Small warehouses and contract packers ship a few dozen mixed pallets a day. Fixed wrapping machines take floor space, and wrapping by hand costs backs and film. They need a battery-driven, self-propelled pallet wrapping robot that one person walks to a standing load, starts and leaves. It drives round the load, winds stretch film from bottom to top and stops. People walk close by.

It works indoors on flat floors at 5 to 40 °C and charges from a 230 V socket. It takes the trade's film reels: 500 mm wide, 280 mm across, 16 kg, on a 76 mm core. Dealers deliver it in closed vans.

The maker is a mid-sized packaging machinery builder with machining, sheet, plate and tube work, welding, painting and electrical assembly. Suppliers offer castings, forgings, mouldings, extrusions, gears, heat treatment and electronics.

| Target | Limit |
|---|---|
| Volume | 200 a year |
| Works cost | €7,000 or less |
| Size in use, wheels straight | 1.8 m long, 1.5 m wide, 3.1 m high |
| Height for transport | 1.9 m |
| Mass without reel | 500 kg |
| Supply and installed power | 24 V, 1.25 kW |
| Film band | from 100 mm or less to 2.1 m or more above the floor |
| Smallest load | 800 × 600 mm pallet |
| Speed among people, corners included | 30 m/min or more |
| Running into a person | only yielding parts touch before it stands |
| Film stretch | 250% or more; a gentler setting of at most 260% |
| Work per charge | 30 loads of 3 minutes |
| Safety | EN 415-6, EN ISO 13849-1 |

# The design

**What the robot has to push, lift and pull**

With its reel the machine weighs about 466 kg. Rolling takes 466 × 9.81 × 0.02 = 91 N, and the film adds up to 130 N. The film carriage is estimated at 58 kg, so the lift carries (58 + 16) × 9.81 = 726 N. A 500 mm reel must travel at least 1.5 m to cover the band. I take 1,820 mm, which leaves room for taller loads.

**Five choices that fix the layout**

| Question | Taken | Set aside |
|---|---|---|
| Following the load | feeler wheel on the steered front fork | laser scanner: scanner and computing cost more than an arm, a wheel and a spring |
| Driving | one motor and differential on the rear axle | two wheel motors: a second motor and controller, matched in every curve |
| Lifting | roller chain and self-locking worm gear | self-locking screw of 5 mm lead: 1,000 rpm for 5 m/min, while a 20 mm screw 1.9 m long whirls near 675 rpm |
| Stretching | two rollers geared together | brake on the reel: the load itself must then pull the whole stretching force, and light loads shift |
| Fitting a van | mast that folds forward | telescopic mast: a second set of rails and a second lift stage |

Cost decides the first two rows. It also decides the batteries: two 12 V, 110 Ah lead-acid blocks, not lithium. Their weight sits low and forward, where it helps against tipping back.

**Steering by touch**

The fork turns on a post in two 6205 bearings. A spring turns it toward the load with about 49 N m when the wheels are straight. The feeler's centre then lies 325 mm ahead of the post, so it presses with 49 / 0.325 = 150 N. At a corner the load falls away and the spring steers the robot round.

A vane over the deck leaves one sensor at 26° of lock, which means a corner, and another at 45°, which means a lost load. The first can be set from 14° to 38°, because small loads need more lock along their sides. A dead sensor reads as a turn.

For hand driving, the spring's crank rests on the deck from 55° of right lock. At full lock a small lever then swings aside without load, and the tiller steers freely.

**Standing still before anything hard arrives**

A loop of 1.5 mm spring steel with a rubber face surrounds the front wheels. The transaxle's brake gives 6 × 26 / 0.13 = 1,200 N, or 2.5 m/s² on 480 kg, a little more than the robot should weigh.

- Straight at 40 m/min: 33 mm of delay, 89 mm of braking and 20 mm to trip make 142 mm. The fork's nose is 248 mm behind the loop.
- At 38° of lock, the corner sensor's latest setting, and still 40 m/min: 122 × 1.27 + 20 = 175 mm, with an estimated 200 mm free.
- At 45° of lock and 35 m/min, the steered end runs 1.41 times as far as the rear axle: 97 × 1.41 + 20 = 157 mm, with an estimated 187 mm free.

So the controller holds 40 m/min on the straight, and 35 from the corner sensor on. By hand the fork turns on to 60°, where the steered end runs twice as far as the rear axle. At 35 m/min the nose would run 97 × 2 + 20 = 214 mm there, with an estimated 150 mm free. So on the tiller the 45° sensor must slow the robot to 20 m/min, where the model's controls still allow 35: 17 mm of delay and 22 mm of braking make 39 × 2 + 20 = 98 mm. The 30 m/min asked for would take 75 × 2 + 20 = 170 mm, so by hand it is missed past 45° until the loop has more room there.

The feeler has no such loop, and a person standing against the load pushes it toward the load, where it can't give way. It needs a yielding guard of its own that stops the robot in time, within the 1.8 m of length and clear of the load, in corners too. How it is carried, how far it yields and where its switches sit have to be worked out: on the straight the robot needs 142 mm to stop. The model below still lacks this guard, and can't be released without it.

The rear has no yielding part and no switch either. So the robot backs only while the tiller's button is held, and must never exceed 6 m/min, which the model enforces only with the bumper relay open. At that speed it stands 5 + 2 = 7 mm after the button is let go. Hard parts can still touch a person there, so a yielding edge with a switch has to be designed for the rear before release too.

**A mast that carries, guards and folds**

The mast is a 250 × 230 mm section of 4 mm sheet. Two 8 mm rails leave a 124 mm slot at the rear, and four acetal sliders grip them. The chain runs inside two sheet guards.

If the chain goes slack, a finger resting on it lets two pawls swing into slots in the rails. These repeat every 50 mm, which limits the drop.

For transport, three screws at the foot come out and a hoist folds the mast 88° about two shoulder screws.

**Stretch set by teeth, not by settings**

The fast roller drives the slow one through a sliding gear cluster. 42:42 and then 17:68 give 4.00, which is 300% stretch. 46:38 and 17:68 give 3.30, or 230%. Both shifting pairs add up to 84 teeth, so one centre distance of 63 mm serves both. A second motor would give any ratio, but needs another drive.

A sprung dancer roller swings 30°. Its cam faces an analogue sensor that sets the film motor's speed. A latched gate pushes the film between the rollers and covers the nips.

**Drives against needs**

| Axis | Needed | Available |
|---|---|---|
| Travel | 221 N; pulling away, 221 + 466 × 0.5 = 454 N | 2 × 20 N m / 0.13 m = 308 N; briefly 2 × 45 / 0.13 = 692 N |
| Lift | 726 N plus friction | 57 N m / 0.0305 m = 1,870 N |
| Fast roller | depends on the film | 4.7 N m / 0.0375 m = 125 N at 88 m/min |

**What 200 a year allows**

At this volume nothing should need its own mould or die. Plates get their shape from the laser, and machining adds what it can't cut, such as bearing seats and threads.

| Family | Material | Process, and what it asks |
|---|---|---|
| Chassis, fork, mast | S235 | laser, fold, weld; slots at the mast's pivots, and wide holes and a shim at its foot, absorb weld scatter |
| Hood, cabinets, control box | DC01 | laser, fold or roll; flat tops and constant bends |
| Carriage base and top | 6061-T6, 12 mm | laser, then bored seats |
| Stretch rollers | S235 tube, S355 journals, polyurethane facing | journals pressed into bored seats |
| Guide rollers | 6061-T6 tube | a bearing seat turned at each end |
| Gears | 42CrMo4 | hobbed, hardened, ground; shifting teeth pointed |
| Shafts, pins | C45, free-cutting steel, S355, 42CrMo4 | turned from bar |
| Sliders | acetal | milled; oversize holes for setting |
| Bumper loop | spring steel | laser, rolled |

Transaxle, gear motors, wheels, chains, bearings, switches and controls are bought, except for one small interface board.

**Getting current to a moving carriage**

The control gear stands on one plate in the left cabinet, and the charger is in the right one. The loom enters the mast near its fold, with a slack loop beside the pivot. A drag chain of 63 mm bend radius takes one cable up to the carriage, which unplugs.

Emergency stop and gate switch work one safety relay, and the four bumper switches another. Either relay drops the drives and sets the brake. A safety edge under the carriage stops its descent.

**Order of building, and what comes off later**

First comes the welded chassis with axle, fork and bumper. The mast is fitted out lying flat, then raised onto the deck and pinned. Cabinets, electrics and batteries follow. The carriage is built on a bench and hung on two dowels. Hood, doors, tiller and feeler go on last.

In service the hood lifts off its pins and the doors lift off their hinges. The lift motor leaves through a hatch. With the carriage off, the sliders can be changed from the rear.

**Check against the brief**

| Target | Verdict |
|---|---|
| 200 a year | met: no piece needs its own mould or die |
| Cost | not costed: parts and hours have to be priced against €7,000 before release; laser-cut plate, lead-acid batteries, one drive motor and the feeler serve it |
| Size | met: 1.61 × 1.30 × 2.79 m; 1.63 m long with a reel on |
| Transport height | met: 1.26 m with the reel off |
| Mass | 450 kg, to be weighed |
| 24 V, 1.25 kW | met: motors 1,100 W, controls 24 × 4 = 96 W |
| Film band | top met: 2,397 mm; bottom to be tested: 87 mm at the film's full width, but stretching narrows it, and if it loses over 26 mm the carriage must go lower |
| 800 × 600 load | to be tested; the corner sensor must be reset to about 36° |
| Speed | met when wrapping: 40 m/min, 35 in corners; missed by hand past 45° of lock, at 20, and in reverse, at 6 |
| Contact | not met at the feeler, which stands outside the loop and only swings aside, where no load blocks it, until the 45° sensor stops the robot; not met in reverse, where hard parts lead and no switch stops it; by hand at full lock the nose runs 98 of about 150 mm once the limit of 20 m/min is built in, but a quick swing of the tiller past 45° is to be tested; the loop should push back with about 240 N, to be tested |
| Stretch | ratios met, 300% and 230%; motor torque to be tested with film |
| 30 loads | to be tested: 30 × 0.05 h × 1.25 kW = 1.9 kWh at full power, from 2.1 kWh at 80% discharge; drained this fast, or cold, the batteries give less, so the real draw has to be measured |
| Standards | not met without the guards at feeler and rear; performance levels have to be worked out, also for the speed limits, which an ordinary PLC holds |
| Reel | met: 75 mm cone for the 76 mm core; 198 − 140 − 19 = 39 mm clear of the first guide roller |
| 5 to 40 °C | to be tested: batteries at 5 °C, drives and charger in their closed cabinets at 40 °C |
| 230 V socket | met: built-in charger, 88 Ah / 15 A = 5.9 h plus topping up |

Weak spots, of which the rearing and the mast's twist stay open:

- The corner sensor's setting depends on load size.
- The robot can rear if it is driven hard with the carriage high; two skids catch it at 7°. So the controller must always hold reverse to 6 m/min, and acceleration to 0.5 m/s² unless the carriage is at its lower limit sensor; the model lacks both rules so far. Braked from 6 m/min, the robot can lift its centre of gravity by 0.1² / (2 × 9.81) m = 0.5 mm at most. Pulling away with taut film tips it with 466 × 0.5 × 0.9 + 130 × 2.2 = 496 N m, if the centre of gravity is 0.9 m high, as I estimate. That centre must then lie at least 496 / (466 × 9.81) = 0.11 m ahead of the rear axle, which has to be measured on the first machine before release.
- Folding needs a hoist.
- The mast's open slot leaves it soft in twist, which has to be worked out, and tested with the carriage at the top, before release.

design.py (build123d, millimetres) builds the pieces and their assembly, and ends with product, the parts list, where each made piece names the folder of its shop programs. Its other words: bodies: what moves as one, the first standing still; joins: how the copies of a body hold; joints: a tree, each at 0 in the pose drawn; stops: copies that meet at the end of a range; couples: gears, screws, belts and cables; followers: pushed along until they touch; rolls: how it runs on the floor; springs: their two ends; cables: drawn only; order: each copy with the way it comes from, and how far; show: about six seconds of the product at work; along: threaded on before the wire is fixed; carries: the load of its use; yearly: how many are made in a year; spec: the ratings, loads, sizes and flows of such a product; drives: what moves each axis; tools: tool points with their payload. Part 1 of 7:

FILE: design.py
"""Self-propelled pallet wrapping robot. It faces -y; control box and reel are on its left (+x), feeler and pallet on its right."""
import math

from build123d import *


X, Y, Z = Vector(1, 0, 0), Vector(0, 1, 0), Vector(0, 0, 1)
SIDES = (1, -1)  # left, right
UP, DOWN, CORNER = (Align.CENTER, Align.CENTER, Align.MIN), (Align.CENTER, Align.CENTER, Align.MAX), (Align.MIN,) * 3
PITCH = {3: 0.5, 4: 0.7, 5: 0.8, 6: 1, 8: 1.25, 10: 1.5, 12: 1.75}
CORE = {3: 2.5, 4: 3.3, 5: 4.2, 6: 5, 8: 6.8, 10: 8.5, 12: 10.2}
CLEAR = {3: 3.4, 4: 4.5, 5: 5.5, 6: 6.6, 8: 9, 10: 11, 12: 13.5}
BEARINGS = {6001: (12, 28, 8, 17.1), 6003: (17, 35, 10, 22.8), 6204: (20, 47, 14, 28.6), 6205: (25, 52, 15, 33.6), 6901: (12, 24, 6, 15.8)}  # bore, outside, width, inner ring
SEAT_GRIP, SHAFT_PLAY, END_FLOAT = 0.02, 0.02, 0.3  # outer rings are pressed in, inner rings slide on; play that keeps end screws from loading the balls
DOWEL_HOLE = 9.97  # reamed for dowels of 10 m6
WASHER_T = 2.5  # for ISO 7093 M10
CLINCH = {3: (4.2, 6.3, 1.5), 4: (5.4, 7.9, 2), 5: (6.4, 8.7, 2)}  # hole, body, height


def at(x, y, z, axis=Z, across=None):
    """A place whose z points along axis."""
    return Location(Plane((x, y, z), x_dir=across, z_dir=axis))


def polar(r, angle, centre=(0, 0)):
    return centre[0] + r * math.cos(math.radians(angle)), centre[1] + r * math.sin(math.radians(angle))


def heading(a, b):
    return math.degrees(math.atan2(b[1] - a[1], b[0] - a[0]))


def within(frame, places):
    return [frame * p for p in places]


# ---------------------------------------------------------------- chassis
HALF, NOSE_Y, REAR_Y = 360, -140, 410  # the body: half width, centre of its round nose, rear face; y = 0 is the hood's seam
DECK_Z, DECK_T, DECK_R, DECK_REAR = 290, 12, 348, 405
UNDER_DECK = DECK_Z - DECK_T
FRAME_T = 10
RIM_Z, RIM_T, RIM_WINDOW, RIM_BAR_H = 240, 4, -30, 10  # from this angle on, only a bar under the window goes on to the left skirt
SKIRT_Z, SKIRT_FRONT, SKIRT_STEP_Y, SKIRT_STEP_Z, ARCH_R = 30, -215, -150, 205, 142
SKIRT_X = DECK_R - FRAME_T
RIM_END = math.degrees(math.asin((SKIRT_STEP_Y - NOSE_Y) / (DECK_R - RIM_T)))
FEELER_SLOT_Y, FEELER_SLOT_Z = 90, 168  # the feeler arm swings in over the right skirt
BELLY_Z, BELLY_REAR, BULKHEAD_Y, BULKHEAD_HOLE = 64, 100, -135, 200
REAR_PLATE_HALF, REAR_PLATE_Z, REAR_EAR_Z = 265, 60, 225
SKID_X, SKID_HALF, SKID_Z = 130, 18, 15  # two skids catch the robot if it rears, at 7 degrees; on them it stands until 17
AXLE_Y, REAR_WHEEL_D, REAR_WHEEL_W, REAR_WHEEL_X, REAR_RIM_D, REAR_HUB_L = 285, 260, 75, 280, 180, 56
AXLE_Z, REAR_HUB_X = REAR_WHEEL_D / 2, REAR_WHEEL_X + 4
HANGER_X, HANGER_T, HANGER_HALF, AXLE_PAD = 245, 20, 55, 25
AXLE_SCREWS = [at(0, AXLE_Y + y, AXLE_Z, -Z) for y in (-40, 40)]
DRIVE_MOTOR = (-115, 40)  # y and z from the axle
BRAKE_ROD = (204, 80)  # x and z of the brake's release rod
FLOOR_HOLE, GROMMET_HOLE, GROMMET_LIP = (250, 70), 40, 2.5

# ---------------------------------------------------------------- bumper
# The spring strip is symmetric at rest; in work the pallet or the wheels push it aside. Pressed in to the fork, it pushes back with 240 N.
BUMPER_R, BUMPER_Y, BUMPER_Z, BUMPER_H, BUMPER_T, BUMPER_TOE, BUMPER_LEG = 410, -491, 120, 110, 1.5, 24, 200
RUBBER_T, RIB_R, RIB_PITCH, RIB_SWEEP, END_PLATE_SWEEP = 4, 17, 36, 64, 12  # sweeps in degrees, the ribs' from the nose to each side
BUMPER_NOSE = Pos(0, BUMPER_Y, BUMPER_Z)
END_PLATE_R = BUMPER_R + BUMPER_T / 2 + RUBBER_T
END_PLATE_TURNS = [Rot(0, 0, s * (RIB_SWEEP + END_PLATE_SWEEP / 2) - 90) for s in SIDES]
END_PLATE_SCREWS = [Rot(0, 0, a) * at(END_PLATE_R + 2, 0, z, X) for a in (-3.5, 3.5) for z in (-32, 32)]
RUBBER_SCREWS = [turn * p for turn in END_PLATE_TURNS for p in END_PLATE_SCREWS]
BUMPER_CORNER = (BUMPER_R * math.cos(math.radians(BUMPER_TOE)), BUMPER_Y + BUMPER_R * math.sin(math.radians(BUMPER_TOE)))
BUMPER_TIP = polar(BUMPER_LEG, 90 + BUMPER_TOE, BUMPER_CORNER)
BUMPER_ENDS = [at(s * BUMPER_TIP[0], BUMPER_TIP[1], BUMPER_Z, (-s * X).rotate(Axis.Z, s * BUMPER_TOE), (-Y).rotate(Axis.Z, s * BUMPER_TOE)) * Pos(0, 0, BUMPER_T / 2) for s in SIDES]
# A hit on the nose bows a leg outward, 2 at its switch for 20 to 25 at the loop, and lets the plunger go.
# A hit on a flank bows that leg inward, and forces the flank switch open before the clamp stops it.
CLAMP_T, CLAMP_W, CLAMP_L, PACKER_T, PACKER_L, BUMPER_SWITCH_X, FLANK_SWITCH_X, BUMPER_SWITCH_Z, BRACKET_T = 8, 90, 200, 4, 75, 182, 160, 20, 8
BUMPER_SCREWS = [at(x, y, PACKER_T + CLAMP_T) for x in (20, 60) for y in (-35, 35)]

# ---------------------------------------------------------------- steering, in its own frame: the post is z, forward is -y
STEER_Y, STEER_POSE, STEER_RIGHT, STEER_LEFT = -385, 45, 60, 40
STEER = Pos(0, STEER_Y, 0) * Rot(0, 0, -STEER_POSE)
HOUSING_Z, HOUSING_H, HOUSING_D, HOUSING_FLANGE, HOUSING_FLANGE_T = 272, 110, 70, 120, 12
HOUSING_SCREWS = [at(*polar(48, a), DECK_Z + HOUSING_FLANGE_T) for a in (45, 135, 225, 315)]
FORK_Z, FORK_T, FORK_GAP, CHEEK_T = 206, 12, 63, 8
CHEEK_X = FORK_GAP / 2 + CHEEK_T
BEAM_NOSE, BEAM_R, EAR_Z, EAR_REAR = 212, 55, 285, -195  # the ear clears rim and deck with the steering buffer pressed in
FRONT_WHEEL_D, FRONT_WHEEL_W, FRONT_RIM_D, FRONT_HUB_L, SHIM_RING_T = 200, 50, 150, 54, 2
FRONT_AXLE_Z, FRONT_HUB_X = FRONT_WHEEL_D / 2, CHEEK_X + SHIM_RING_T
FRONT_AXLE_L = 2 * (FRONT_HUB_X + FRONT_HUB_L + END_FLOAT)
FORK_TOP, FORK_HALF, FORK_FRONT, STEER_POST_D, POST_HEAD_D, POST_HEAD_T = FORK_Z + FORK_T, 48, -120, 40, 48, 6
STOP_PIN_R, STOP_PIN_ANGLE, STOP_PIN_D, PIN_SPIGOT_D = 80, 155, 30, 24
STOP_PIN_AT = Rot(0, 0, STOP_PIN_ANGLE) * Pos(STOP_PIN_R, 0, 0)
# The spring pulls a crank that is loose on the post, and the crank's tooth pushes the fork round through the release lever.
# From 55 degrees of right lock the crank rests on the deck. Only there does the lever clear the tooth's barb and swing aside, unloaded; the tiller then steers free of the spring.
CRANK_ANGLE, CRANK_REST, CRANK_T, CRANK_ARM_W, CRANK_HUB_D, CRANK_SPIGOT_D, CRANK_HUB_L, CRANK_BUSH_T = 114, 55, 10, 44, 58, 52, 48, 2
TOOTH_ANGLE, TOOTH_ROOT, TOOTH_TIP, BARB_R, BARB_L = -30, 44, 58, 53, 3
CRANK_Z, CRANK_PIN = FORK_TOP + CRANK_BUSH_T, polar(STOP_PIN_R, CRANK_ANGLE - TOOTH_ANGLE)
CRANK = Pos(0, 0, CRANK_Z) * Rot(0, 0, TOOTH_ANGLE)  # x along the tooth's flank
LEVER_R, LEVER_NOSE, LEVER_NOSE_W, LEVER_HANDLE_L, LEVER_HANDLE_W, LEVER_T, LEVER_SWING = 49, 62, 7, 130, 20, 10, 20
LEVER_SHOULDER, LEVER_THREAD, LEVER_WASHER_T = 12, 16, 1  # the shoulder leaves the lever 1 of end play, which its detent takes up
LEVER = Pos(0, 0, FORK_TOP + LEVER_SHOULDER - LEVER_WASHER_T - LEVER_T) * Rot(0, 0, TOOTH_ANGLE) * Pos(LEVER_R, -LEVER_NOSE)
LEVER_STOP_R, LEVER_STOP_ANGLE, LEVER_DETENT_ANGLE, LEVER_DETENT_D = 28, -130, -65, 3.5
LEVER_STOP, LEVER_DETENT = (LEVER * Pos(*polar(LEVER_STOP_R, a)) for a in (LEVER_STOP_ANGLE, LEVER_DETENT_ANGLE))
# The spring gives 49 N m straight ahead and 28 at 30 degrees of right lock, and keeps 280 N on its hooks at the crank's rest. It is hooked on with a puller through the rim's window.
STEER_SPRING_WIRE, STEER_SPRING_D, STEER_SPRING_COILS, STEER_SPRING_FREE = 5.6, 44, 34, 251
SPRING_Z, SPRING_ANCHOR, ANCHOR_D, ANCHOR_SPIGOT_D, HOOK_GROOVE = 254, (285, -183), 20, 16, 2
STEER_SPRING_PINS = ((STEER * CRANK * Pos(*CRANK_PIN, SPRING_Z - CRANK_Z)).position, Vector(*SPRING_ANCHOR, SPRING_Z))
STEER_SPRING_WAY = (STEER_SPRING_PINS[1] - STEER_SPRING_PINS[0]).normalized()
STEER_SPRING_ENDS = [pin + STEER_SPRING_WAY * ((d + STEER_SPRING_WIRE) / 2 - HOOK_GROOVE) * way for pin, d, way in zip(STEER_SPRING_PINS, (STOP_PIN_D, ANCHOR_D), (-1, 1))]
STEER_SPRING_L = (STEER_SPRING_ENDS[1] - STEER_SPRING_ENDS[0]).length
# A vane on the stop pin lies under two sensors while the wheels are straight or to the left. It leaves the corner sensor at 26 degrees of right lock, settable from 14 to 38
# (36 for the smallest loads), and the lock sensor at 45, and stays away from both up to the buffer. A dead sensor or a cut lead reads as a turn.
VANE_Z, VANE_T, VANE_R, VANE_W, VANE_END, VANE_SWEEP, VANE_GAP, CORNER_LOCK, CORNER_SETTING, LOST_LOCK = DECK_Z + 4, 4, 84, 40, 175, 95, 2, 26, 12, 45
CORNER_TRACK, LOCK_TRACK = VANE_R - VANE_W / 4, VANE_R + VANE_W / 4  # each sensor has its own half of the vane, so their nuts clear at every setting
VANE_SCREWS = [at(0, s * 7.5, VANE_Z + VANE_T) for s in SIDES]
CORNER_ANGLE, CORNER_NOSE = VANE_END - (CORNER_LOCK - CORNER_SETTING + LOST_LOCK) / 2, 24
CORNER_BRACKET = at(*polar(STOP_PIN_R, CORNER_ANGLE, (0, STEER_Y)), DECK_Z, Z, X.rotate(Axis.Z, CORNER_ANGLE))
CORNER_BRACKET_T, CORNER_BRACKET_W, CORNER_BRACKET_H = 2, 76, VANE_Z + VANE_T + VANE_GAP + CORNER_NOSE - DECK_Z
CORNER_SENSORS = [at(*polar(track, VANE_END - lock, (0, STEER_Y)), DECK_Z + CORNER_BRACKET_H) for track, lock in ((CORNER_TRACK, CORNER_LOCK), (LOCK_TRACK, LOST_LOCK))]
CORNER_SCREWS = [at(48, y, CORNER_BRACKET_T) for y in (-20, 20)]

TILLER_Y, TILLER_Z, TILLER_TAIL, TILLER_RISE, TILLER_BEND_R, TILLER_LEAN, TILLER_TOP, TILLER_FOLD = -235, 205, 52, 365, 160, 33, 525, 60
STEM_W, STEM_H, STEM_WALL, STEM_R, FORK_PIN_D, SLEEVE_D = 60, 40, 2, 4, 16, 24
STOP_OFFSET = STEM_H / 2 + FORK_PIN_D / 2
TILLER_PIN, TILLER_PIN_D, TILLER_LUG_T, TILLER_ANCHOR = (TILLER_Y + 42, TILLER_Z - 64), 10, 4, (TILLER_Y + 78, 62)  # a spring between the cheeks brings the tiller upright
FORK_PINS = [(TILLER_Y, TILLER_Z), polar(STOP_OFFSET, TILLER_FOLD, polar(45, TILLER_FOLD - 90, (TILLER_Y, TILLER_Z))), TILLER_ANCHOR]  # pivot, folded stop, spring anchor
TILLER_SPRING_WIRE, TILLER_SPRING_D, TILLER_SPRING_COILS, TILLER_SPRING_FREE, TILLER_GROOVE = 3.6, 33, 14, 96, 1.2
TILLER_SPRING_WAY = Vector(0, *TILLER_ANCHOR) - Vector(0, *TILLER_PIN)
TILLER_SPRING = STEER * at(0, *TILLER_PIN, TILLER_SPRING_WAY, X.cross(TILLER_SPRING_WAY)) * Pos(0, 0, TILLER_GROOVE - (TILLER_PIN_D + TILLER_SPRING_WIRE) / 2)
TILLER_SPRING_L = TILLER_SPRING_WAY.length + (TILLER_PIN_D + FORK_PIN_D) / 2 - 2 * TILLER_GROOVE + TILLER_SPRING_WIRE
MAGNET_Z, MAGNET_H, MAGNET_T, STOP_BAR_H, STOP_BAR_T = TILLER_Z + 63, 15, 6, 24, 10  # the upright stop: its magnet keeps the tiller up when the robot brakes
MAGNET = at(0, TILLER_Y + STEM_H / 2 + MAGNET_T, MAGNET_Z, -Y, X)
MAGNET_SCREWS = [at(x, 0, MAGNET_T - 0.5) for x in (-18, 18)]
KNEE_CENTRE = (TILLER_Y + TILLER_BEND_R, TILLER_Z + TILLER_RISE)
KNEE_END = polar(TILLER_BEND_R, 180 - TILLER_LEAN, KNEE_CENTRE)
STEM_END = polar(TILLER_TOP, 90 - TILLER_LEAN, KNEE_END)
HANDLE = Pos(0, *STEM_END) * Rot(90 - TILLER_LEAN, 0, 0)  # y along the stem, z out of its upper face
LOOP_D, LOOP_WALL, LOOP_R = 22, 2, 44
LOOP = [(STEM_W / 2, -18), (205, -18), (150, -225), (STEM_W / 2, -225)]
TILLER_BUTTONS = [HANDLE * at(0, y, STEM_H / 2) for y in (-70, -120)]

ARM_OFFSET, ARM_ANGLE, ARM_REACH, ARM_START, ARM_OVER = 290, 45, 750, 110, 60
ARM = Pos(*polar(ARM_OFFSET, 90 + ARM_ANGLE)) * Rot(0, 0, 180 + ARM_ANGLE)  # x along the feeler arm
ARM_W, ARM_H, ARM_WALL, ARM_R, ARM_BEND_R, ARM_SLOPE, ARM_KNEE, ARM_HIGH = 60, 30, 3, 5, 100, 30, 625, 320
ARM_LOW = FORK_Z + ARM_WALL - ARM_H / 2
ARM_PATH = [(ARM_START, ARM_LOW), (ARM_KNEE - (ARM_HIGH - ARM_LOW) / math.tan(math.radians(ARM_SLOPE)), ARM_LOW), (ARM_KNEE, ARM_HIGH), (ARM_REACH + ARM_OVER, ARM_HIGH)]
ARM_HOLES = (200, 250, 300)
ROOT_T, ROOT_W, ROOT_FROM, ROOT_TO = 20, 48, -30, 170
FEELER_SCREWS = [at(x, y, FORK_Z - ROOT_T, -Z) for x, y in ((-10, 9), (30, -9), (70, 9))]
BOSS_D, BOSS_Z, BOSS_H, BOSS_SCREW_Z = 42, 295, 80, 62
FEELER_D, FEELER_W, FEELER_Z, FEELER_RIM_D, FEELER_HUB_Z, FEELER_HUB_L = 310, 90, 135, 170, 140, 95
SPINDLE_D, SPINDLE_TOP, FEELER_KNOB_D = 25, 475, 63
FEELER = ARM * Pos(ARM_REACH, 0, 0)
# At full right lock the feeler arm lands on a rubber buffer, which takes the spring's 30 J from straight ahead in 18 of its length, at 4 kN.
ARM_BUFFER_X, ARM_BUFFER_D, ARM_BUFFER_H, ARM_BUFFER_STUD, BUFFER_BRACKET_W, BUFFER_BRACKET_T = 300, 50, 50, 28, 60, 20
ARM_BUFFER = Pos(0, STEER_Y, 0) * Rot(0, 0, -STEER_RIGHT) * ARM * at(ARM_BUFFER_X, -ARM_W / 2 - ARM_BUFFER_H, ARM_LOW, Y, -X)  # y is up

# ---------------------------------------------------------------- hood and cabinets
TOP_Z, TOP_SLOPE, CHANNEL_X, CHANNEL_Z = 705, 9.5, 146, 680
TOP = Plane((0, 0, TOP_Z), x_dir=X, z_dir=Z.rotate(Axis.X, TOP_SLOPE))  # the sloping top of hood and cabinets
RISE = math.tan(math.radians(TOP_SLOPE))
CHANNEL_Y = (CHANNEL_Z - TOP_Z) / RISE  # where the level channel runs out in the slope
HOOD_T, HOOD_REAR, RING_T, RING_R, RING_SIDE, RING_STEP = 1.5, -1, 3, 320, 340, -200
HOOD_PINS = [polar(333, a, (0, NOSE_Y)) for a in (-150, -90, -30)]
GRIP_Y, GRIP_Z, GRIP_L, GRIP_H, GRIP_LIP = -85, 515, 96, 36, 6
GRIPS = [at(s * HALF, GRIP_Y, GRIP_Z, s * X, Y) for s in SIDES]
SHEET_T, SHEET_R = 2, 2
CABINET_FRONT, CHAMFER_Y, JAMB, DOOR_GAP = 2, 370, 22, 3
CABINET_SCREWS = [at(x, y, DECK_Z + SHEET_T) for x in (190, 325) for y in (28, 380)]
BATTERY_HOLE, LOOM_HOLE = (250, 600), (310, 640)  # x and z in the front wall
INLET = at(SHEET_T - HALF, 37, 500, -X, -Y)  # for a fused IEC C14 inlet, in the right jamb, where nothing moves past its plug
WIDE_JAMB, DOOR_NOTCH = (85, 600), (66, 590)  # y and z; cut back so far, the right door also passes the parked feeler arm
EARTH = at(-235, 385, DECK_Z + SHEET_T + 1)  # the mains earth, on a toothed washer, is screwed to bare metal of cabinet and deck
HINGE, HINGE_ZS, HINGE_D, HINGE_L, HINGE_NOSE = (HALF - SHEET_T / 2, REAR_Y - SHEET_T / 2), (360, 640), 12, 30, 8
HINGE_SCREWS = [at(s * (HINGE[0] - x), REAR_Y + 3, z - HINGE_L / 2, Y) for s in SIDES for z in HINGE_ZS for x in (20, 38)]
LOCK_Y, LOCK_ZS, LOCK_D = 45, (520, 650), 19  # left, right
UPRIGHT_X, UPRIGHT_T, UPRIGHT_FRONT, UPRIGHT_REAR = 132, 10, 20, 230
REST_H, REST_X, REST_HALF, REST_Z = 50, 105, 10, 687  # the folded mast lies on two tongues, clear of the hood
CHANNEL_REAR, LUG_NOTCH = 155, (123, 126)  # the channel's floor keeps clear of the folding mast and its lugs
CHANNEL_SCREWS = [at(s * (UPRIGHT_X + UPRIGHT_T / 2), y, CHANNEL_Z) for s in SIDES for y in (45, 105)]

BATTERY_L, BATTERY_W, BATTERY_H, BATTERY_Y, BATTERY_GAP, TRAY_H = 328, 172, 220, -100, 12, 25
BATTERY_Z = DECK_Z + SHEET_T
BATTERY_TOP = BATTERY_Z + BATTERY_H
BATTERY_XS = [s * (BATTERY_L + BATTERY_GAP) / 2 for s in SIDES]
BATTERY_POLE, BATTERY_CLAMP_T = (105, 50), 4
TIE_RODS = [(0, BATTERY_Y + y) for y in (-55, 55)]

PLATE_X, PLATE_Y0, PLATE_Y1, PLATE_Z0, PLATE_Z1, PLATE_FOOT = 166, 16, 306, 345, 650, 26  # the electric mounting plate
PLATE_SCREWS = [at(CHANNEL_X + 2 * SHEET_T, y, z, X) for y in (50, 270) for z in (PLATE_Z0 - PLATE_FOOT + 10, PLATE_Z1 + PLATE_FOOT - 10)]
ON_PLATE = Location(Plane((PLATE_X, 0, 0), x_dir=Y, z_dir=X))  # x toward the rear, y up, z toward the door
RAIL, RAIL_L, CONTROL_FUSE_AT, BREAKER_AT, SAFETY_RELAY_AT, EDGE_RELAY_AT, PLC_AT, BUMPER_RELAY_AT = (165, 595), 270, 42, 70, 100, 123, 200, 278
RAIL_SCREWS = [at(RAIL[0] + x, RAIL[1], 1) for x in (-120, 120)]
FUSE_AT, CONTACTOR_AT, CHARGE_FUSE_AT, BOARD_AT = (40, 495), (100, 495), (146, 495), (225, 497)
BOARD_L, BOARD_W, BOARD_T, BOARD_Z = 120, 70, 1.6, 10
TERMINALS = {"supply": (-40, -27), "contactor": (-20, -27), "brake": (0, -27), "safety relay": (20, -27), "charger": (40, -27), "PLC supply": (-40, 27), "PLC signals": (-14, 27), "beacon": (14, 27), "power switch": (40, 27), "bumper relay": (52, -8), "back-off": (52, 8)}
BOARD_HOLES = [(x * (BOARD_L / 2 - 5), y * (BOARD_W / 2 - 5)) for x in SIDES for y in SIDES]
TRACTION_DRIVE_AT, SMALL_DRIVES_AT, DRIVE_H, FOOT_T = (80, 400), [(180, 400), (260, 400)], 90, 3
GEAR_SCREWS = [at(x, y + s * reach, FOOT_T) for (x, y), reach in ((FUSE_AT, 32), (CHARGE_FUSE_AT, 32), (CONTACTOR_AT, 34)) for s in SIDES]
GEAR_SCREWS += [at(x + s * reach, y + s * 38, FOOT_T) for (x, y), reach in ((TRACTION_DRIVE_AT, 48), *((p, 28) for p in SMALL_DRIVES_AT)) for s in SIDES]
CHARGER_AT = (-250, 235)
CHARGER_SCREWS = [at(CHARGER_AT[0] + s * 30, CHARGER_AT[1] + s * 112, DECK_Z + SHEET_T + FOOT_T) for s in SIDES]

# ---------------------------------------------------------------- mast and lift
MAST_X, MAST_FRONT, MAST_REAR, MAST_TOP, MAST_T, MAST_R = 125, 175, 405, 2655, 4, 5
FOOT_PLATE_T, CAP_T, CAP_FLANGE = 10, 4, 32
MAST_Z, MAST_IN, MAST_END = DECK_Z + FOOT_PLATE_T, MAST_X - MAST_T, MAST_TOP - CAP_T
RAIL_T, SLOT_X = 8, 62
MAST_SEAM = MAST_FRONT + 36  # the right side is butt-welded on here: a U this deep would hit the brake's ram
RAIL_Y = MAST_REAR - RAIL_T
MAST_PIVOT, LUG_R, LUG_T, APRON_T, APRON_Z = (150, 658), 18, 6, 8, 228
# The mast stands on its foot. Upright slots in its lugs, wide holes in its apron and a shim behind it, picked from 0 to 4 thick, take up the two weldments' scatter.
LUG_SLOT, APRON_HOLE, APRON_SHIM_T, APRON_WASHER_T = 5, 15, 2, 4
APRON_Y = MAST_REAR + APRON_SHIM_T
APRON_SCREWS = [at(x, APRON_Y + APRON_T, 250, Y) for x in (-90, 0, 90)]
PIVOT_SHOULDER, PIVOT_THREAD, PIVOT_HOLE = 18, 16, 12.2  # the nut seats on the shoulder, so the lug stays free to turn
PIVOT_BOLTS = [at(s * (UPRIGHT_X + UPRIGHT_T), *MAST_PIVOT, s * X) for s in SIDES]
MAST_HOLE = (22, 600)  # x and z in the front wall, near the pivot: folding draws 90 of the loom's slack
COVER_X, COVER_ZS, WINDOW_X, WINDOWS = 87, ((900, 2110), (2260, 2615)), 55, ((1000, 1600), (2330, 2590))
COVER_SCREWS = [at(s * 76, MAST_FRONT - SHEET_T, z, -Y) for s in SIDES for z in (sum(COVER_ZS[0]) / 2, *(z for z0, z1 in COVER_ZS for z in (z0 + 15, z1 - 15)))]
# The lift drive goes in and out through a hatch at the foot of the front wall, which steps round the loom's grommet.
HATCH_XS, HATCH_ZS, HATCH_LAP = (-102, -13, 45), (545, 643), 7
HATCH_SCREWS = [at(x, MAST_FRONT - SHEET_T, z, -Y) for x, zs in ((HATCH_XS[0] - HATCH_LAP, (320, 480, 630)), (HATCH_XS[2] + HATCH_LAP, (320, 535))) for z in zs]
SIDE_COVER, SIDE_COVER_W, SIDE_COVER_H = (305, 1190), 150, 340  # behind it the chain is pinned and tensioned
SIDE_COVER_SCREWS = [at(-MAST_X - SHEET_T, SIDE_COVER[0] + y, SIDE_COVER[1] + z, -X) for y in (-64, 64) for z in (-158, 158)]
CAP_SCREWS = [at(s * 90, y, MAST_TOP - 22, way) for s in SIDES for y, way in ((MAST_FRONT, -Y), (MAST_REAR, Y))]
BEACON_AT, BEACON_D, BEACON_H = (15, 245), 72, 135
BEACON_SCREWS = [at(*polar(25, a, BEACON_AT), MAST_END, -Z) for a in (90, 210, 330)]
LIFT_CHAIN = dict(pitch=12.7, roller=8.51, inside=7.75, width=17, height=11.8, teeth=15, links=362)  # 08B-1
LIFT_Y, LIFT_Z, WORM_OFFSET, GEARBOX_W, GEARBOX_H, DOUBLER_T = 304, 365, 50, 85, 120, 10  # for a worm gearbox of size 050
GEARBOX_FACE, PILOT_D, PILOT_L = MAST_IN - DOUBLER_T, 70, 3  # its spigot centres it in the doubler
LIFT_R = LIFT_CHAIN["pitch"] / 2 / math.sin(math.pi / LIFT_CHAIN["teeth"])
IDLER_Z = LIFT_Z + (LIFT_CHAIN["links"] - LIFT_CHAIN["teeth"]) / 2 * LIFT_CHAIN["pitch"]
LIFT = at(0, LIFT_Y, LIFT_Z, -X, Z)  # the chain's frame: x up the mast, y to the rear
LIFT_TOOTH, SPROCKET_L = 7.2, 28
IDLER_BORE, IDLER_SPACER_D, IDLER_SPACER_WALL, IDLER_SHAFT_D, IDLER_SHAFT_L, IDLER_PLAY = 25, 30, 2, 32, 2 * MAST_IN - 0.4, 0.4
LIFT_MOTOR_SCREWS = [at(-MAST_X, *polar(42.5, a, (LIFT_Y, LIFT_Z)), -X) for a in (45, 135, 225, 315)]
IDLER_SCREWS = [at(s * MAST_X, LIFT_Y, IDLER_Z, s * X) for s in SIDES]
TOP_STOP_X = 72
BUFFER_AT, BUFFER_D, BUFFER_H = (45, 390), 25, 20
# Two guards enclose the chain on three sides and leave a slit of 8. Their tongues stand in the mast's foot and cap, and two ties between the chain's strands keep the slit from spreading.
GUARD_Y, GUARD_FRONT, GUARD_X0, GUARD_X1, GUARD_T, GUARD_TONGUES, TONGUE_HOLE = 372, 324, 4, 46, 1.5, (14, 34), 10
GUARDS = Pos(0, 0, (MAST_Z + MAST_END) / 2)
GUARD_TIE_D, GUARD_TIE_L = 12, 2 * (GUARD_X1 - GUARD_T)
GUARD_SCREWS = [at(s * GUARD_X1, LIFT_Y, z, s * X) for s in SIDES for z in (-430, 430)]

# ---------------------------------------------------------------- carriage, in its own frame: z = 0 is the base plate's underside
CARRIAGE_Z, LIFT_LOW, LIFT_TRAVEL = 745, 40, 1820
CARRIAGE = Pos(0, 0, CARRIAGE_Z)
SUPPORT_X, SUPPORT_Y, SUPPORT_T, SUPPORT_Z0, SUPPORT_Z1 = 95, 421, 8, 270, 635
SLIDER_X0, SLIDER_X1, SLIDER_Y, SLIDER_H, SLIDER_PLAY, SLIDER_HOLE, SHIM_T, SLIDER_ZS = 30, 82, 384, 60, 0.5, 8, 1, (310, 605)
SLIDERS = [Pos(0, 0, z) * Rot(0, a, 0) for z in SLIDER_ZS for a in (0, 180)]
TOP_STOPS = [at(s * TOP_STOP_X, MAST_REAR, LIFT_LOW + LIFT_TRAVEL + SLIDER_ZS[1] + SLIDER_H / 2 + 6.5, Y) for s in SIDES]
SLIDER_SCREW_X, SLIDER_NUT_T = 44, 5
SLIDER_SCREWS = [at(SLIDER_SCREW_X, SUPPORT_Y + SUPPORT_T, z, Y) for z in (-16, 16)]  # from the rear: a slider is set or changed in the standing mast
# Each end of the chain is pinned in a yoke, and two screws in the chain's own plane trap the pin and draw the yoke toward its lug. Their nuts then lock them to the yoke.
# The pins go in from the right, through the side window and a notch in the guard, before the screws on that side.
CHAIN_Y, CHAIN_ENDS, CHAIN_LUG_T, CHAIN_LUG_W, CHAIN_LUG_REAR, YOKE_GAP, ADJUSTER_X = LIFT_Y + LIFT_R, (62, 73), 15, 66, 367, 20, 21  # the ends lie so many pitches over the sprocket
CHAIN_PIN_D, CHAIN_PIN_L, GUARD_NOTCH_Y, GUARD_NOTCH_ZS = 4.5, 33, 358, (1120, 1325)
CHAIN_LUG_ZS = [LIFT_Z + k * LIFT_CHAIN["pitch"] - CARRIAGE_Z + s * (CHAIN_LUG_T + YOKE_GAP) for k, s in zip(CHAIN_ENDS, SIDES)]
BLADE_T, BLADE_FRONT, BLADE_TOOTH = 5, 345, 15
ADJUSTER_HOLES = [at(s * ADJUSTER_X, CHAIN_Y, CHAIN_LUG_T / 2) for s in SIDES]
# Fall catch: a finger lies on the taut chain. If the chain goes slack, a spring swings two pawls into slots in the rails, and the carriage drops 50 at most.
CATCH_Y, CATCH_Z, CATCH_SWING, CATCH_D, CATCH_END_D, CATCH_LUG_X, CATCH_LUG_T, CATCH_LUG_PLAY, CATCH_LUG_ZS = 384, 558, 13, 18, 15, 48, 12, 0.5, (-31, 15)
CATCH = Pos(0, CATCH_Y, CATCH_Z)
CATCH_SCREWS = [at(0, SUPPORT_Y + SUPPORT_T - CATCH_Y, z, Y) for z in (CATCH_LUG_ZS[0] + 8, CATCH_LUG_ZS[1] - 8)]
CATCH_LUGS = [CATCH * Pos(s * (CATCH_LUG_X + CATCH_LUG_T / 2), 0, 0) for s in SIDES]
FINGER_T, FINGER_ZS, FINGER_EYE, FINGER_EYE_D = 4, (60, 76), (23, -6), 4  # from the catch's shaft
PAWL_X, PAWL_T, PAWL_HUB_R, PAWL_DROP, PAWL_TOE, PAWL_HEEL = 92, 6, 11, 47, 7, 12
CATCH_SLOT_W, CATCH_SLOT_L, CATCH_SLOT_Z, CATCH_PITCH, CATCH_SLOTS = 10, 35, 552, 50, 37
CATCH_SPRING_WIRE, CATCH_SPRING_D, CATCH_SPRING_COILS, CATCH_SPRING_FREE = 1.4, 12, 24, 54  # 30 N, which the finger passes to the chain as 10
CATCH_PIN_Z, CATCH_PIN_D, CATCH_PIN_NECK, CATCH_PIN_L = 627, 6, 4.8, 25
CATCH_SPRING = CATCH * Pos(0, FINGER_EYE[0], FINGER_EYE[1] + FINGER_EYE_D / 2 - 1.1)
CATCH_SPRING_L = CATCH_PIN_Z + (CATCH_PIN_NECK + CATCH_SPRING_WIRE) / 2 - CATCH_SPRING.position.Z
FLAG_ZS, FLAG_Y, FLAG_H, OVERRUN = (440, 500), 366, 34, 5  # a flag's edge meets its sensor this far before the stop
FLAG_SCREWS = [at(-38, SUPPORT_Y - SHEET_T, z, -Y) for z in (-8, 8)]
LIMIT_ZS = (LIFT_LOW + OVERRUN + FLAG_ZS[0] - FLAG_H / 2, LIFT_LOW + LIFT_TRAVEL - OVERRUN + FLAG_ZS[1] + FLAG_H / 2)
LIMIT_SCREWS = [at(-MAST_X, FLAG_Y - y, 0, -X) for y in (14, 30)]
CARRIER_X, CARRIER_Z, CARRIER_H, CARRIER_T = 53, 500, 50, 3
DRAG_W, DRAG_T, DRAG_R, DRAG_END, DRAG_STRAIGHT, DRAG_FIXED_Z = 38, 25, 63, 50, 1110, 1400  # the drag chain hangs as a U from the mast's front wall and the carrier bracket
DRAG_X, DRAG_YS = CARRIER_X + CARRIER_T / 2 + DRAG_W / 2, [MAST_FRONT + MAST_T + DRAG_T / 2 + y for y in (0, 2 * DRAG_R)]
DRAG_LOOP_Z = (CARRIAGE_Z + CARRIER_Z + DRAG_END / 2 + DRAG_FIXED_Z - DRAG_STRAIGHT) / 2
DRAG_FIXED_SCREWS = [at(DRAG_X, MAST_FRONT, DRAG_FIXED_Z - DRAG_END / 2 + z, -Y) for z in (-12, 12)]
DRAG_MOVING_SCREWS = [at(CARRIER_X - CARRIER_T / 2, DRAG_YS[1], CARRIER_Z + z, -X) for z in (-12, 12)]
CARRIER_SCREWS = [at(38, SUPPORT_Y - CARRIER_T, CARRIER_Z + z, -Y) for z in (-14, 14)]
BACK_Y, BACK_T, BACK_X0, BACK_X1, BACK_FLANGE = SUPPORT_Y + SUPPORT_T, 5, -235, 88, 476
CARRIAGE_SCREWS = [at(x, BACK_Y + BACK_T, z, Y) for x in (10, 75) for z in (345, 552)]
HANGER_PINS = [at(x, SUPPORT_Y, 390, Y) for x in (-35, 75)]
PLATE_T, PLATE_GAP, CARRIAGE_X0, CARRIAGE_X1, CARRIAGE_Y0, CARRIAGE_Y1 = 12, 600, -320, 85, 440, 645
UNDER_TOP = PLATE_T + PLATE_GAP
T0 = UNDER_TOP + PLATE_T  # the gear deck
BASE_SCREWS = [at(x, 461, PLATE_T + BACK_T) for x in (-170, -60, 65)]
TOP_SCREWS = [at(x, 461, UNDER_TOP - BACK_T, -Z) for x in (-170, -60, 65)]
REEL, REEL_LOBE, REEL_CORE, REEL_POST_D, REEL_TOP, CONE_H, CONE_D, FRICTION_T = (243, 572), 48, 76, 30, 475, 70, 88, 3  # for the 76 film core
FAST, SLOW = (-190, 550), (-85, 550)
# The film runs from the first guide in front of the gate's two rollers and behind the stretch rollers, then round the dancer and out over the exit roller.
EXIT, EXIT_LOBE = (-338, 592), 24
GUIDES, GUIDE_D, GUIDE_BORE, GUIDE_SHAFT_D = [(45, 572), EXIT], 38, 25, 12
# The gate swings on the exit roller's shaft. Open, the film is laid across the stretch rollers; shut, its rollers push it in between them, and its panel covers the nips.
GATE_ROLLERS, GATE_ROLLER_D, GATE_SWING, GATE_T, GATE_ARM_ZS, GATE_STOP_R = [(-38, 505), (-146, 515)], 20, 90, 10, (19, 595), 26
GATE_POST, GATE_POST_W, GATE_POST_WALL, GATE_ARM_W, GATE_BOSS_D = (-20, 595), 40, 4, 48, 42
GATE_REAR, GATE_PANEL_XS, GATE_BYPASS = GATE_POST[1] + GATE_ARM_W / 2, (-300, GUIDES[0][0]), (-215, 640)  # the upper arm passes behind the positioning shaft
GATE_SCREWS = [at(x, GATE_REAR + SHEET_T, z + GATE_T / 2, Y) for z in GATE_ARM_ZS for x in (-285, -230, -15)]
GATE_STOP, GATE_SWITCH, GATE_LATCH, LATCH_LUG_W = polar(GATE_STOP_R, 0, EXIT), (-56, 628), (-56, 662), 36
NIP_GUARD_T, NIP_GUARD_REAR, NIP_GUARD_GAP = 3, 540, 32  # it closes the dancer's side to within 6 of the fast roller
INFEED_GAP = 6  # on the reel's side a guard from the back and a flange of the gate's panel close in on the first guide roller, and leave the film this slit
INFEED_SCREWS = [at(72, BACK_Y + BACK_T + SHEET_T, z, Y) for z in (60, 300, 510)]
ROLLER_Z, ROLLER_L, ROLLER_D, CORE_D, CORE_WALL, JOURNAL_COLLAR, JOURNAL_PLUG = 36, 552, 75, 60, 4, 4, 35
CORE_SEAT, PLUG_GRIP = 53, 0.06  # the journals are pressed into bored seats, which hold 200 N m and keep them in line
DANCER, DANCER_ARM, DANCER_ARM_W, DANCER_SWING, DANCER_T, DANCER_D, DANCER_GAP, DANCER_TOP = (-205, 493), 90, 30, 30, 10, 18, 8, 32
DANCER_ROLLER = (DANCER[0] - DANCER_ARM, DANCER[1])
DANCER_ARM_ZS = (PLATE_T + DANCER_GAP, UNDER_TOP - DANCER_GAP - DANCER_T)
DANCER_SHAFT_L = PLATE_GAP - 2 * (DANCER_GAP + DANCER_T)
DANCER_STOPS = [polar(20, 180 + a + side, polar(55, 180 + a, DANCER)) for a, side in ((0, 90), (-DANCER_SWING, -90))]  # beside the upper arm
DANCER_JOURNALS, DANCER_FLOAT = (12, 16), 1.5  # the shaft stands on its lower bush, and the float takes up the scatter of the folded back
SPRING_PIN_D, SPRING_PIN_WALL, SPRING_PIN_CHAMFER, SPRING_PIN_SLOT, ARM_PIN_L, CAM_PIN_L, CAM_PIN_ANGLE = 5, 1, 1, 0.6, 28, 40, 135  # spring pins through the shaft carry the spring's 19 N m, at a seventh of their shear load
CAM_Z, CAM_R, CAM_LIFT, CAM_TAIL, CAM_FLAT = 20, 30, 3, 34, 16
ARM_PIN, CAM_PIN = (Rot(0, 0, a) * at(0, 0, DANCER_T / 2, X, Z) for a in (90, CAM_PIN_ANGLE))  # each slot lies in the line of the load
DANCER_SPRING_WIRE, DANCER_SPRING_D, DANCER_SPRING_COILS, DANCER_SPRING_FREE, POST_GAP, POST_D, POST_NECK = 4.5, 28, 12, 110.5, 104, 12, 9  # for 40 to 130 N of film
DANCER_SPRING_L = POST_GAP + POST_NECK + DANCER_SPRING_WIRE
DANCER_SPRING_Z = T0 + CAM_Z + DANCER_T + DANCER_SPRING_D / 2 + 2
DANCER_POST = (DANCER[0] + POST_GAP, DANCER[1] - CAM_TAIL)
SENSOR_BRACKET_T, SENSOR_Z = 2, CAM_Z + DANCER_T / 2
SENSOR_BRACKETS = [at(-262, DANCER[1], T0), at(-296, 600, T0) * Rot(0, 0, 180)]
SENSOR_SCREWS = [at(-18, y, SENSOR_BRACKET_T) for y in (-17, 17)]
SHIFT_MODULE, FIXED_TEETH, SLIDING_TEETH, FINAL_MODULE, PINION_TEETH, WHEEL_TEETH, GEAR_W, BACKLASH = 1.5, (42, 46), (42, 38), 2, 17, 68, 10, 0.1
SHIFT_C, FINAL_C = SHIFT_MODULE * (FIXED_TEETH[0] + SLIDING_TEETH[0]) / 2, FINAL_MODULE * (PINION_TEETH + WHEEL_TEETH) / 2
LAY_ANGLE = math.degrees(math.acos((SHIFT_C**2 + (SLOW[0] - FAST[0]) ** 2 - FINAL_C**2) / (2 * SHIFT_C * (SLOW[0] - FAST[0]))))
LAY = polar(SHIFT_C, LAY_ANGLE, FAST)
CLUSTER_ANGLE = LAY_ANGLE + 90
WHEEL_ANGLE = heading(SLOW, LAY) - (0.5 - (heading(LAY, SLOW) - CLUSTER_ANGLE) * PINION_TEETH / 360 % 1) * 360 / WHEEL_TEETH
SHIFT_TRAVEL, CLUSTER_HUB, GEAR_HUB, GEAR_BOSS = 24, 25, 30, 2
POINT_DEPTH = 2.5  # the teeth's entering ends are pointed, so that a shift finds its gap
SPROCKET_Z, PINION_Z, WHEEL_Z, MESH_Z, BRIDGE_Z, BRIDGE_T = 8, 3, 29, 41, 92, 15  # heights over the gear deck
WHEEL_HUB_L, WHEEL_SPACER_D = 18, 20  # the wheel's hub points up, so the film chain passes only a slim spacer, with 6 to spare
HIGH_MESH_Z = MESH_Z + GEAR_W + GEAR_BOSS + SHIFT_TRAVEL
FAST_TOP, SLOW_TOP, CLUSTER_TOP, SHIFT_TOP = HIGH_MESH_Z + GEAR_W, WHEEL_Z + GEAR_W + WHEEL_HUB_L, BRIDGE_Z - SHIFT_TRAVEL - 2.2, 112
PILLARS, PILLAR_D, COVER_WINGS = [(-205, 615), (-106, 630)], 16, [(-180, 611), (-128, 617)]
COVER_LOCK = (-153, 627)  # between the wing screws a socket screw holds the gear cover, so that it comes off only with a key
FILM_CHAIN = dict(pitch=9.525, roller=6.35, inside=5.72, width=13.5, height=8.2, teeth=17, links=60)  # 06B-1
FILM_C, FILM_ANGLE, FILM_TOOTH = (FILM_CHAIN["links"] - FILM_CHAIN["teeth"]) / 2 * FILM_CHAIN["pitch"], -3, 5.3
FILM_MOTOR = polar(FILM_C, FILM_ANGLE, FAST)
MOUNT_X0, MOUNT_Y0, MOUNT_Y1, MOUNT_H, MOUNT_T, MOUNT_FOOT = -35, 484, 612, 49, 3, 28
MOUNT_SCREWS = [at(x, y, T0 + MOUNT_T) for x in (-15, 35) for y in (MOUNT_Y0 - 18, MOUNT_Y1 + 18)]
FILM_MOTOR_SCREWS = [at(*polar(35, a, FILM_MOTOR), T0 + MOUNT_H - MOUNT_T, -Z) for a in (45, 135, 225, 315)]
SOCKET, MOTOR_LEAD = at(10, MOUNT_Y0, T0 + 26, -Y), (66.5, 502.5)
EDGE_W, EDGE_H, EDGE_LEAD = 15, 18, (-243, 463)  # the safety edge runs round the whole base, and stops the descent on a foot from any side
GEAR_COVER_T = 1.5
GEAR_COVER_H = BRIDGE_Z + BRIDGE_T + GEAR_COVER_T
COVER_HANDLE = [at(x, CARRIAGE_Y1 - GEAR_COVER_T, T0 + 60, -Y) for x in (-190, -70)]

# ---------------------------------------------------------------- control box
BOX_Z, BOX_H, BOX_FRONT, BOX_REAR, BOX_X, BOX_ANGLE, BOX_R, BOX_FLANGE = 1245, 467, 182, 382, 198, 10, 12, 26
BOX_X_REAR = BOX_X + (BOX_REAR - BOX_FRONT) * math.tan(math.radians(BOX_ANGLE))
PANEL = at((BOX_X + BOX_X_REAR) / 2, (BOX_FRONT + BOX_REAR) / 2, BOX_Z + BOX_H / 2, X.rotate(Axis.Z, -BOX_ANGLE), Y.rotate(Axis.Z, -BOX_ANGLE))  # x to the rear, y up
SCREEN, SCREEN_W, SCREEN_H, SCREEN_LIP = at(0, 108, 0), 164, 160, 14
SCREEN_SCREWS = [SCREEN * at(x * (SCREEN_W / 2 - 18), y * (SCREEN_H / 2 - 6), -SHEET_T, -Z) for x in SIDES for y in SIDES]
GAUGE, GAUGE_D, BUTTON_HOLE = at(-42, -18, 0), 52, 22.3  # for 52 gauges and 22 buttons
BUTTONS = {"Power switch": at(20, -18, 0), "Reset button": at(62, -18, 0), "Start button": at(-48, -88, 0), "Stop button": at(0, -88, 0), "Running lamp": at(48, -88, 0)}
E_STOP = at(0, -152, 0)
FIXING_SCREWS = [at(MAST_X + SHEET_T, y, BOX_Z + z, X) for y in (220, 345) for z in (40, BOX_H - 40)]
BOX_SCREWS = [at(MAST_X + BOX_FLANGE - 8, y, BOX_Z + z, way) for y, way in ((BOX_FRONT, -Y), (BOX_REAR, Y)) for z in (40, BOX_H - 40)]
BOX_HOLE = (250, 1340)
MAST_GROMMETS = [at(MAST_HOLE[0], MAST_FRONT, MAST_HOLE[1], -Y), at(MAST_X, *BOX_HOLE, X)]


# ================================================================ features that many pieces share
def holes(places, d, depth):
    with Locations(*places):
        Cylinder(d / 2, depth, align=DOWN, mode=Mode.SUBTRACT)


def through(places, d, reach=20):
    with Locations(*places):
        Cylinder(d / 2, 2 * reach, mode=Mode.SUBTRACT)


def tapped(places, m, depth):
    """Blind threads, drilled three pitches deeper."""
    holes(places, m, depth)
    holes(places, CORE[m], depth + 3 * PITCH[m])
    with Locations(*[p * Pos(0, 0, -depth - 3 * PITCH[m]) for p in places]):
        Cone(0, CORE[m] / 2, 0.3 * CORE[m], align=DOWN, mode=Mode.SUBTRACT)


def countersunk(places, m):
    through(places, CLEAR[m])
    with Locations(*places):
        Cone(m / 2, 1.12 * m, 0.62 * m, align=DOWN, mode=Mode.SUBTRACT)


def block(x0, x1, y0, y1, z0, z1, mode=Mode.ADD):
    with Locations((min(x0, x1), min(y0, y1), min(z0, z1))):
        Box(abs(x1 - x0), abs(y1 - y0), abs(z1 - z0), align=CORNER, mode=mode)


def rod(place, d, length, mode=Mode.ADD):
    with Locations(place):
        Cylinder(d / 2, length, align=UP, mode=mode)

def outline(plane, points, r=0):
    """A closed outline, its corners rounded."""
    face = Face(Wire.make_polygon([Vector(*p) for p in points]))
    face = face if face.normal_at().Z > 0 else -face
    return plane * (face.fillet_2d(r, face.vertices()) if r else face)


def folded(plane, points, t, r):
    """The section of a folded sheet: t thick about these points, r inside each bend."""
    p = [Vector(*q) for q in points]
    ways = [(b - a).normalized() for a, b in zip(p, p[1:])]
    sides = []
    for side in (t / 2, -t / 2):
        edges, last = [], p[0] + Z.cross(ways[0]) * side
        for corner, a, b in zip(p[1:], ways, ways[1:]):
            turn = math.copysign(1, a.cross(b).Z)
            back = (r + t / 2) * math.tan(math.radians(a.get_angle(b)) / 2)
            centre, radius = corner - a * back + Z.cross(a) * turn * (r + t / 2), r + t / 2 - turn * side
            start, end = corner - a * back + Z.cross(a) * side, corner + b * back + Z.cross(b) * side
            edges += [Edge.make_line(last, start), Edge.make_three_point_arc(start, centre + (a - b).normalized() * radius, end)]
            last = end
        sides.append([*edges, Edge.make_line(last, p[-1] + Z.cross(ways[-1]) * side)])
    ends = [Edge.make_line(q + Z.cross(w) * t / 2, q - Z.cross(w) * t / 2) for q, w in ((p[0], ways[0]), (p[-1], ways[-1]))]
    face = Face(Wire([*sides[0], *sides[1], *ends]))
    return plane * (face if face.normal_at().Z > 0 else -face)


def stepped(*steps, bore=0, c=0.5):
    """Half the section of a turned piece. steps: (diameter, from, to) along z; bore: a diameter, or steps too. Ends are chamfered by c."""
    def side(rows, way):
        points = [q for d, a, b in rows for q in ((d / 2, a), (d / 2, b))]
        if rows[0][0] and c:
            points[:1] = [(points[0][0] - way * c, points[0][1]), (points[0][0], points[0][1] + c)]
        if rows[-1][0] and c:
            points[-1:] = [(points[-1][0], points[-1][1] - c), (points[-1][0] - way * c, points[-1][1])]
        return points
    inside = bore if isinstance(bore, list) else [(bore, steps[0][1], steps[-1][2])]
    return outline(Plane.XZ, side(steps, 1) + side(inside, -1)[::-1])


def keyseat(d, width, depth, z0, z1):
    """A keyway with round ends, on the shaft's +x side."""
    with BuildSketch(Plane((d / 2 - depth, 0, (z0 + z1) / 2), x_dir=Z, z_dir=X)) as seat:
        SlotOverall(z1 - z0, width)
    extrude(seat.sketch, amount=depth, dir=X, mode=Mode.SUBTRACT)


def panel(place, w, h, r):
    return outline(place, [(-w / 2, -h / 2), (w / 2, -h / 2), (w / 2, h / 2), (-w / 2, h / 2)], r)


def arc_slot(plane, r, start, sweep, width):
    with BuildSketch(plane) as slot:
        SlotArc(Edge.make_circle(r, start_angle=start, end_angle=start + sweep), width)
    return slot.sketch


def involute(module, teeth, z):
    """The outline of a 20 degree spur gear, with a tooth on +x."""
    pitch, pressure = module * teeth / 2, math.radians(20)
    base, tip, root = pitch * math.cos(pressure), pitch + module, pitch - 1.25 * module
    low = max(base, root + 0.25 * module)

    def half(r):
        a = math.acos(min(base / r, 1))
        return math.degrees((math.pi * module / 2 - BACKLASH) / (2 * pitch) + math.tan(pressure) - pressure - math.tan(a) + a)
    edges = []
    for k in range(teeth):
        mid, step = 360 * k / teeth, 360 / teeth
        flanks = [[polar(r, mid + s * half(r)) for r in (root, low, (low + tip) / 2, tip)] for s in (-1, 1)]
        for flank in flanks:
            edges += [Edge.make_line(*flank[:2]), Edge.make_three_point_arc(*flank[1:])]
        edges += [Edge.make_line(flanks[0][3], flanks[1][3]), Edge.make_line(flanks[1][0], polar(root, mid + step - half(root)))]
    return Pos(0, 0, z) * Face(Wire(edges))


def top_under(y, t):
    """Height of the underside of a sheet that forms the sloping top."""
    return TOP_Z + y * RISE - t / math.cos(math.radians(TOP_SLOPE))


def on_top(y):
    """Where y lies along the sloping top."""
    return y / math.cos(math.radians(TOP_SLOPE))


def across_x(x):
    return Plane.YZ.offset(x)  # sketches in y and z, extruded along +x


def across_y(y):
    return Plane.XZ.offset(-y)  # sketches in x and z, extruded along -y


def level(z):
    return Plane.XY.offset(z)


# ================================================================ chassis
def make_deck():
    with BuildPart() as deck:
        rod(Pos(0, NOSE_Y, UNDER_DECK), 2 * DECK_R, DECK_T)
        block(-DECK_R, DECK_R, NOSE_Y, DECK_REAR, UNDER_DECK, DECK_Z)
        post = Pos(0, STEER_Y, 0)
        holes([post * Pos(0, 0, DECK_Z)], HOUSING_D + 0.4, DECK_T)
        through(within(post, HOUSING_SCREWS), 8, 30)
        rest, left = CRANK_ANGLE - CRANK_REST + 0.65, STOP_PIN_ANGLE + STEER_LEFT - 0.65
        slot = arc_slot(Plane((0, STEER_Y, UNDER_DECK)), STOP_PIN_R, rest, left - rest, STOP_PIN_D + 2)
        extrude(slot, amount=DECK_T, dir=Z, mode=Mode.SUBTRACT)  # its ends are the crank's rest and the left steering stop
        through([at(*SPRING_ANCHOR, DECK_Z)], ANCHOR_SPIGOT_D + 0.2)
        through([at(*p, DECK_Z) for p in HOOD_PINS], DOWEL_HOLE)
        through([at(*p, DECK_Z) for p in TIE_RODS], CLEAR[8])
        through(within(CORNER_BRACKET, CORNER_SCREWS), 5)
        through([at(s * p.position.X, p.position.Y, DECK_Z) for s in SIDES for p in CABINET_SCREWS], 6)
        through(CHARGER_SCREWS, 5)
        through([EARTH], 6)
        through([at(s * FLOOR_HOLE[0], FLOOR_HOLE[1], DECK_Z) for s in SIDES], GROMMET_HOLE + 10)
    return deck.part
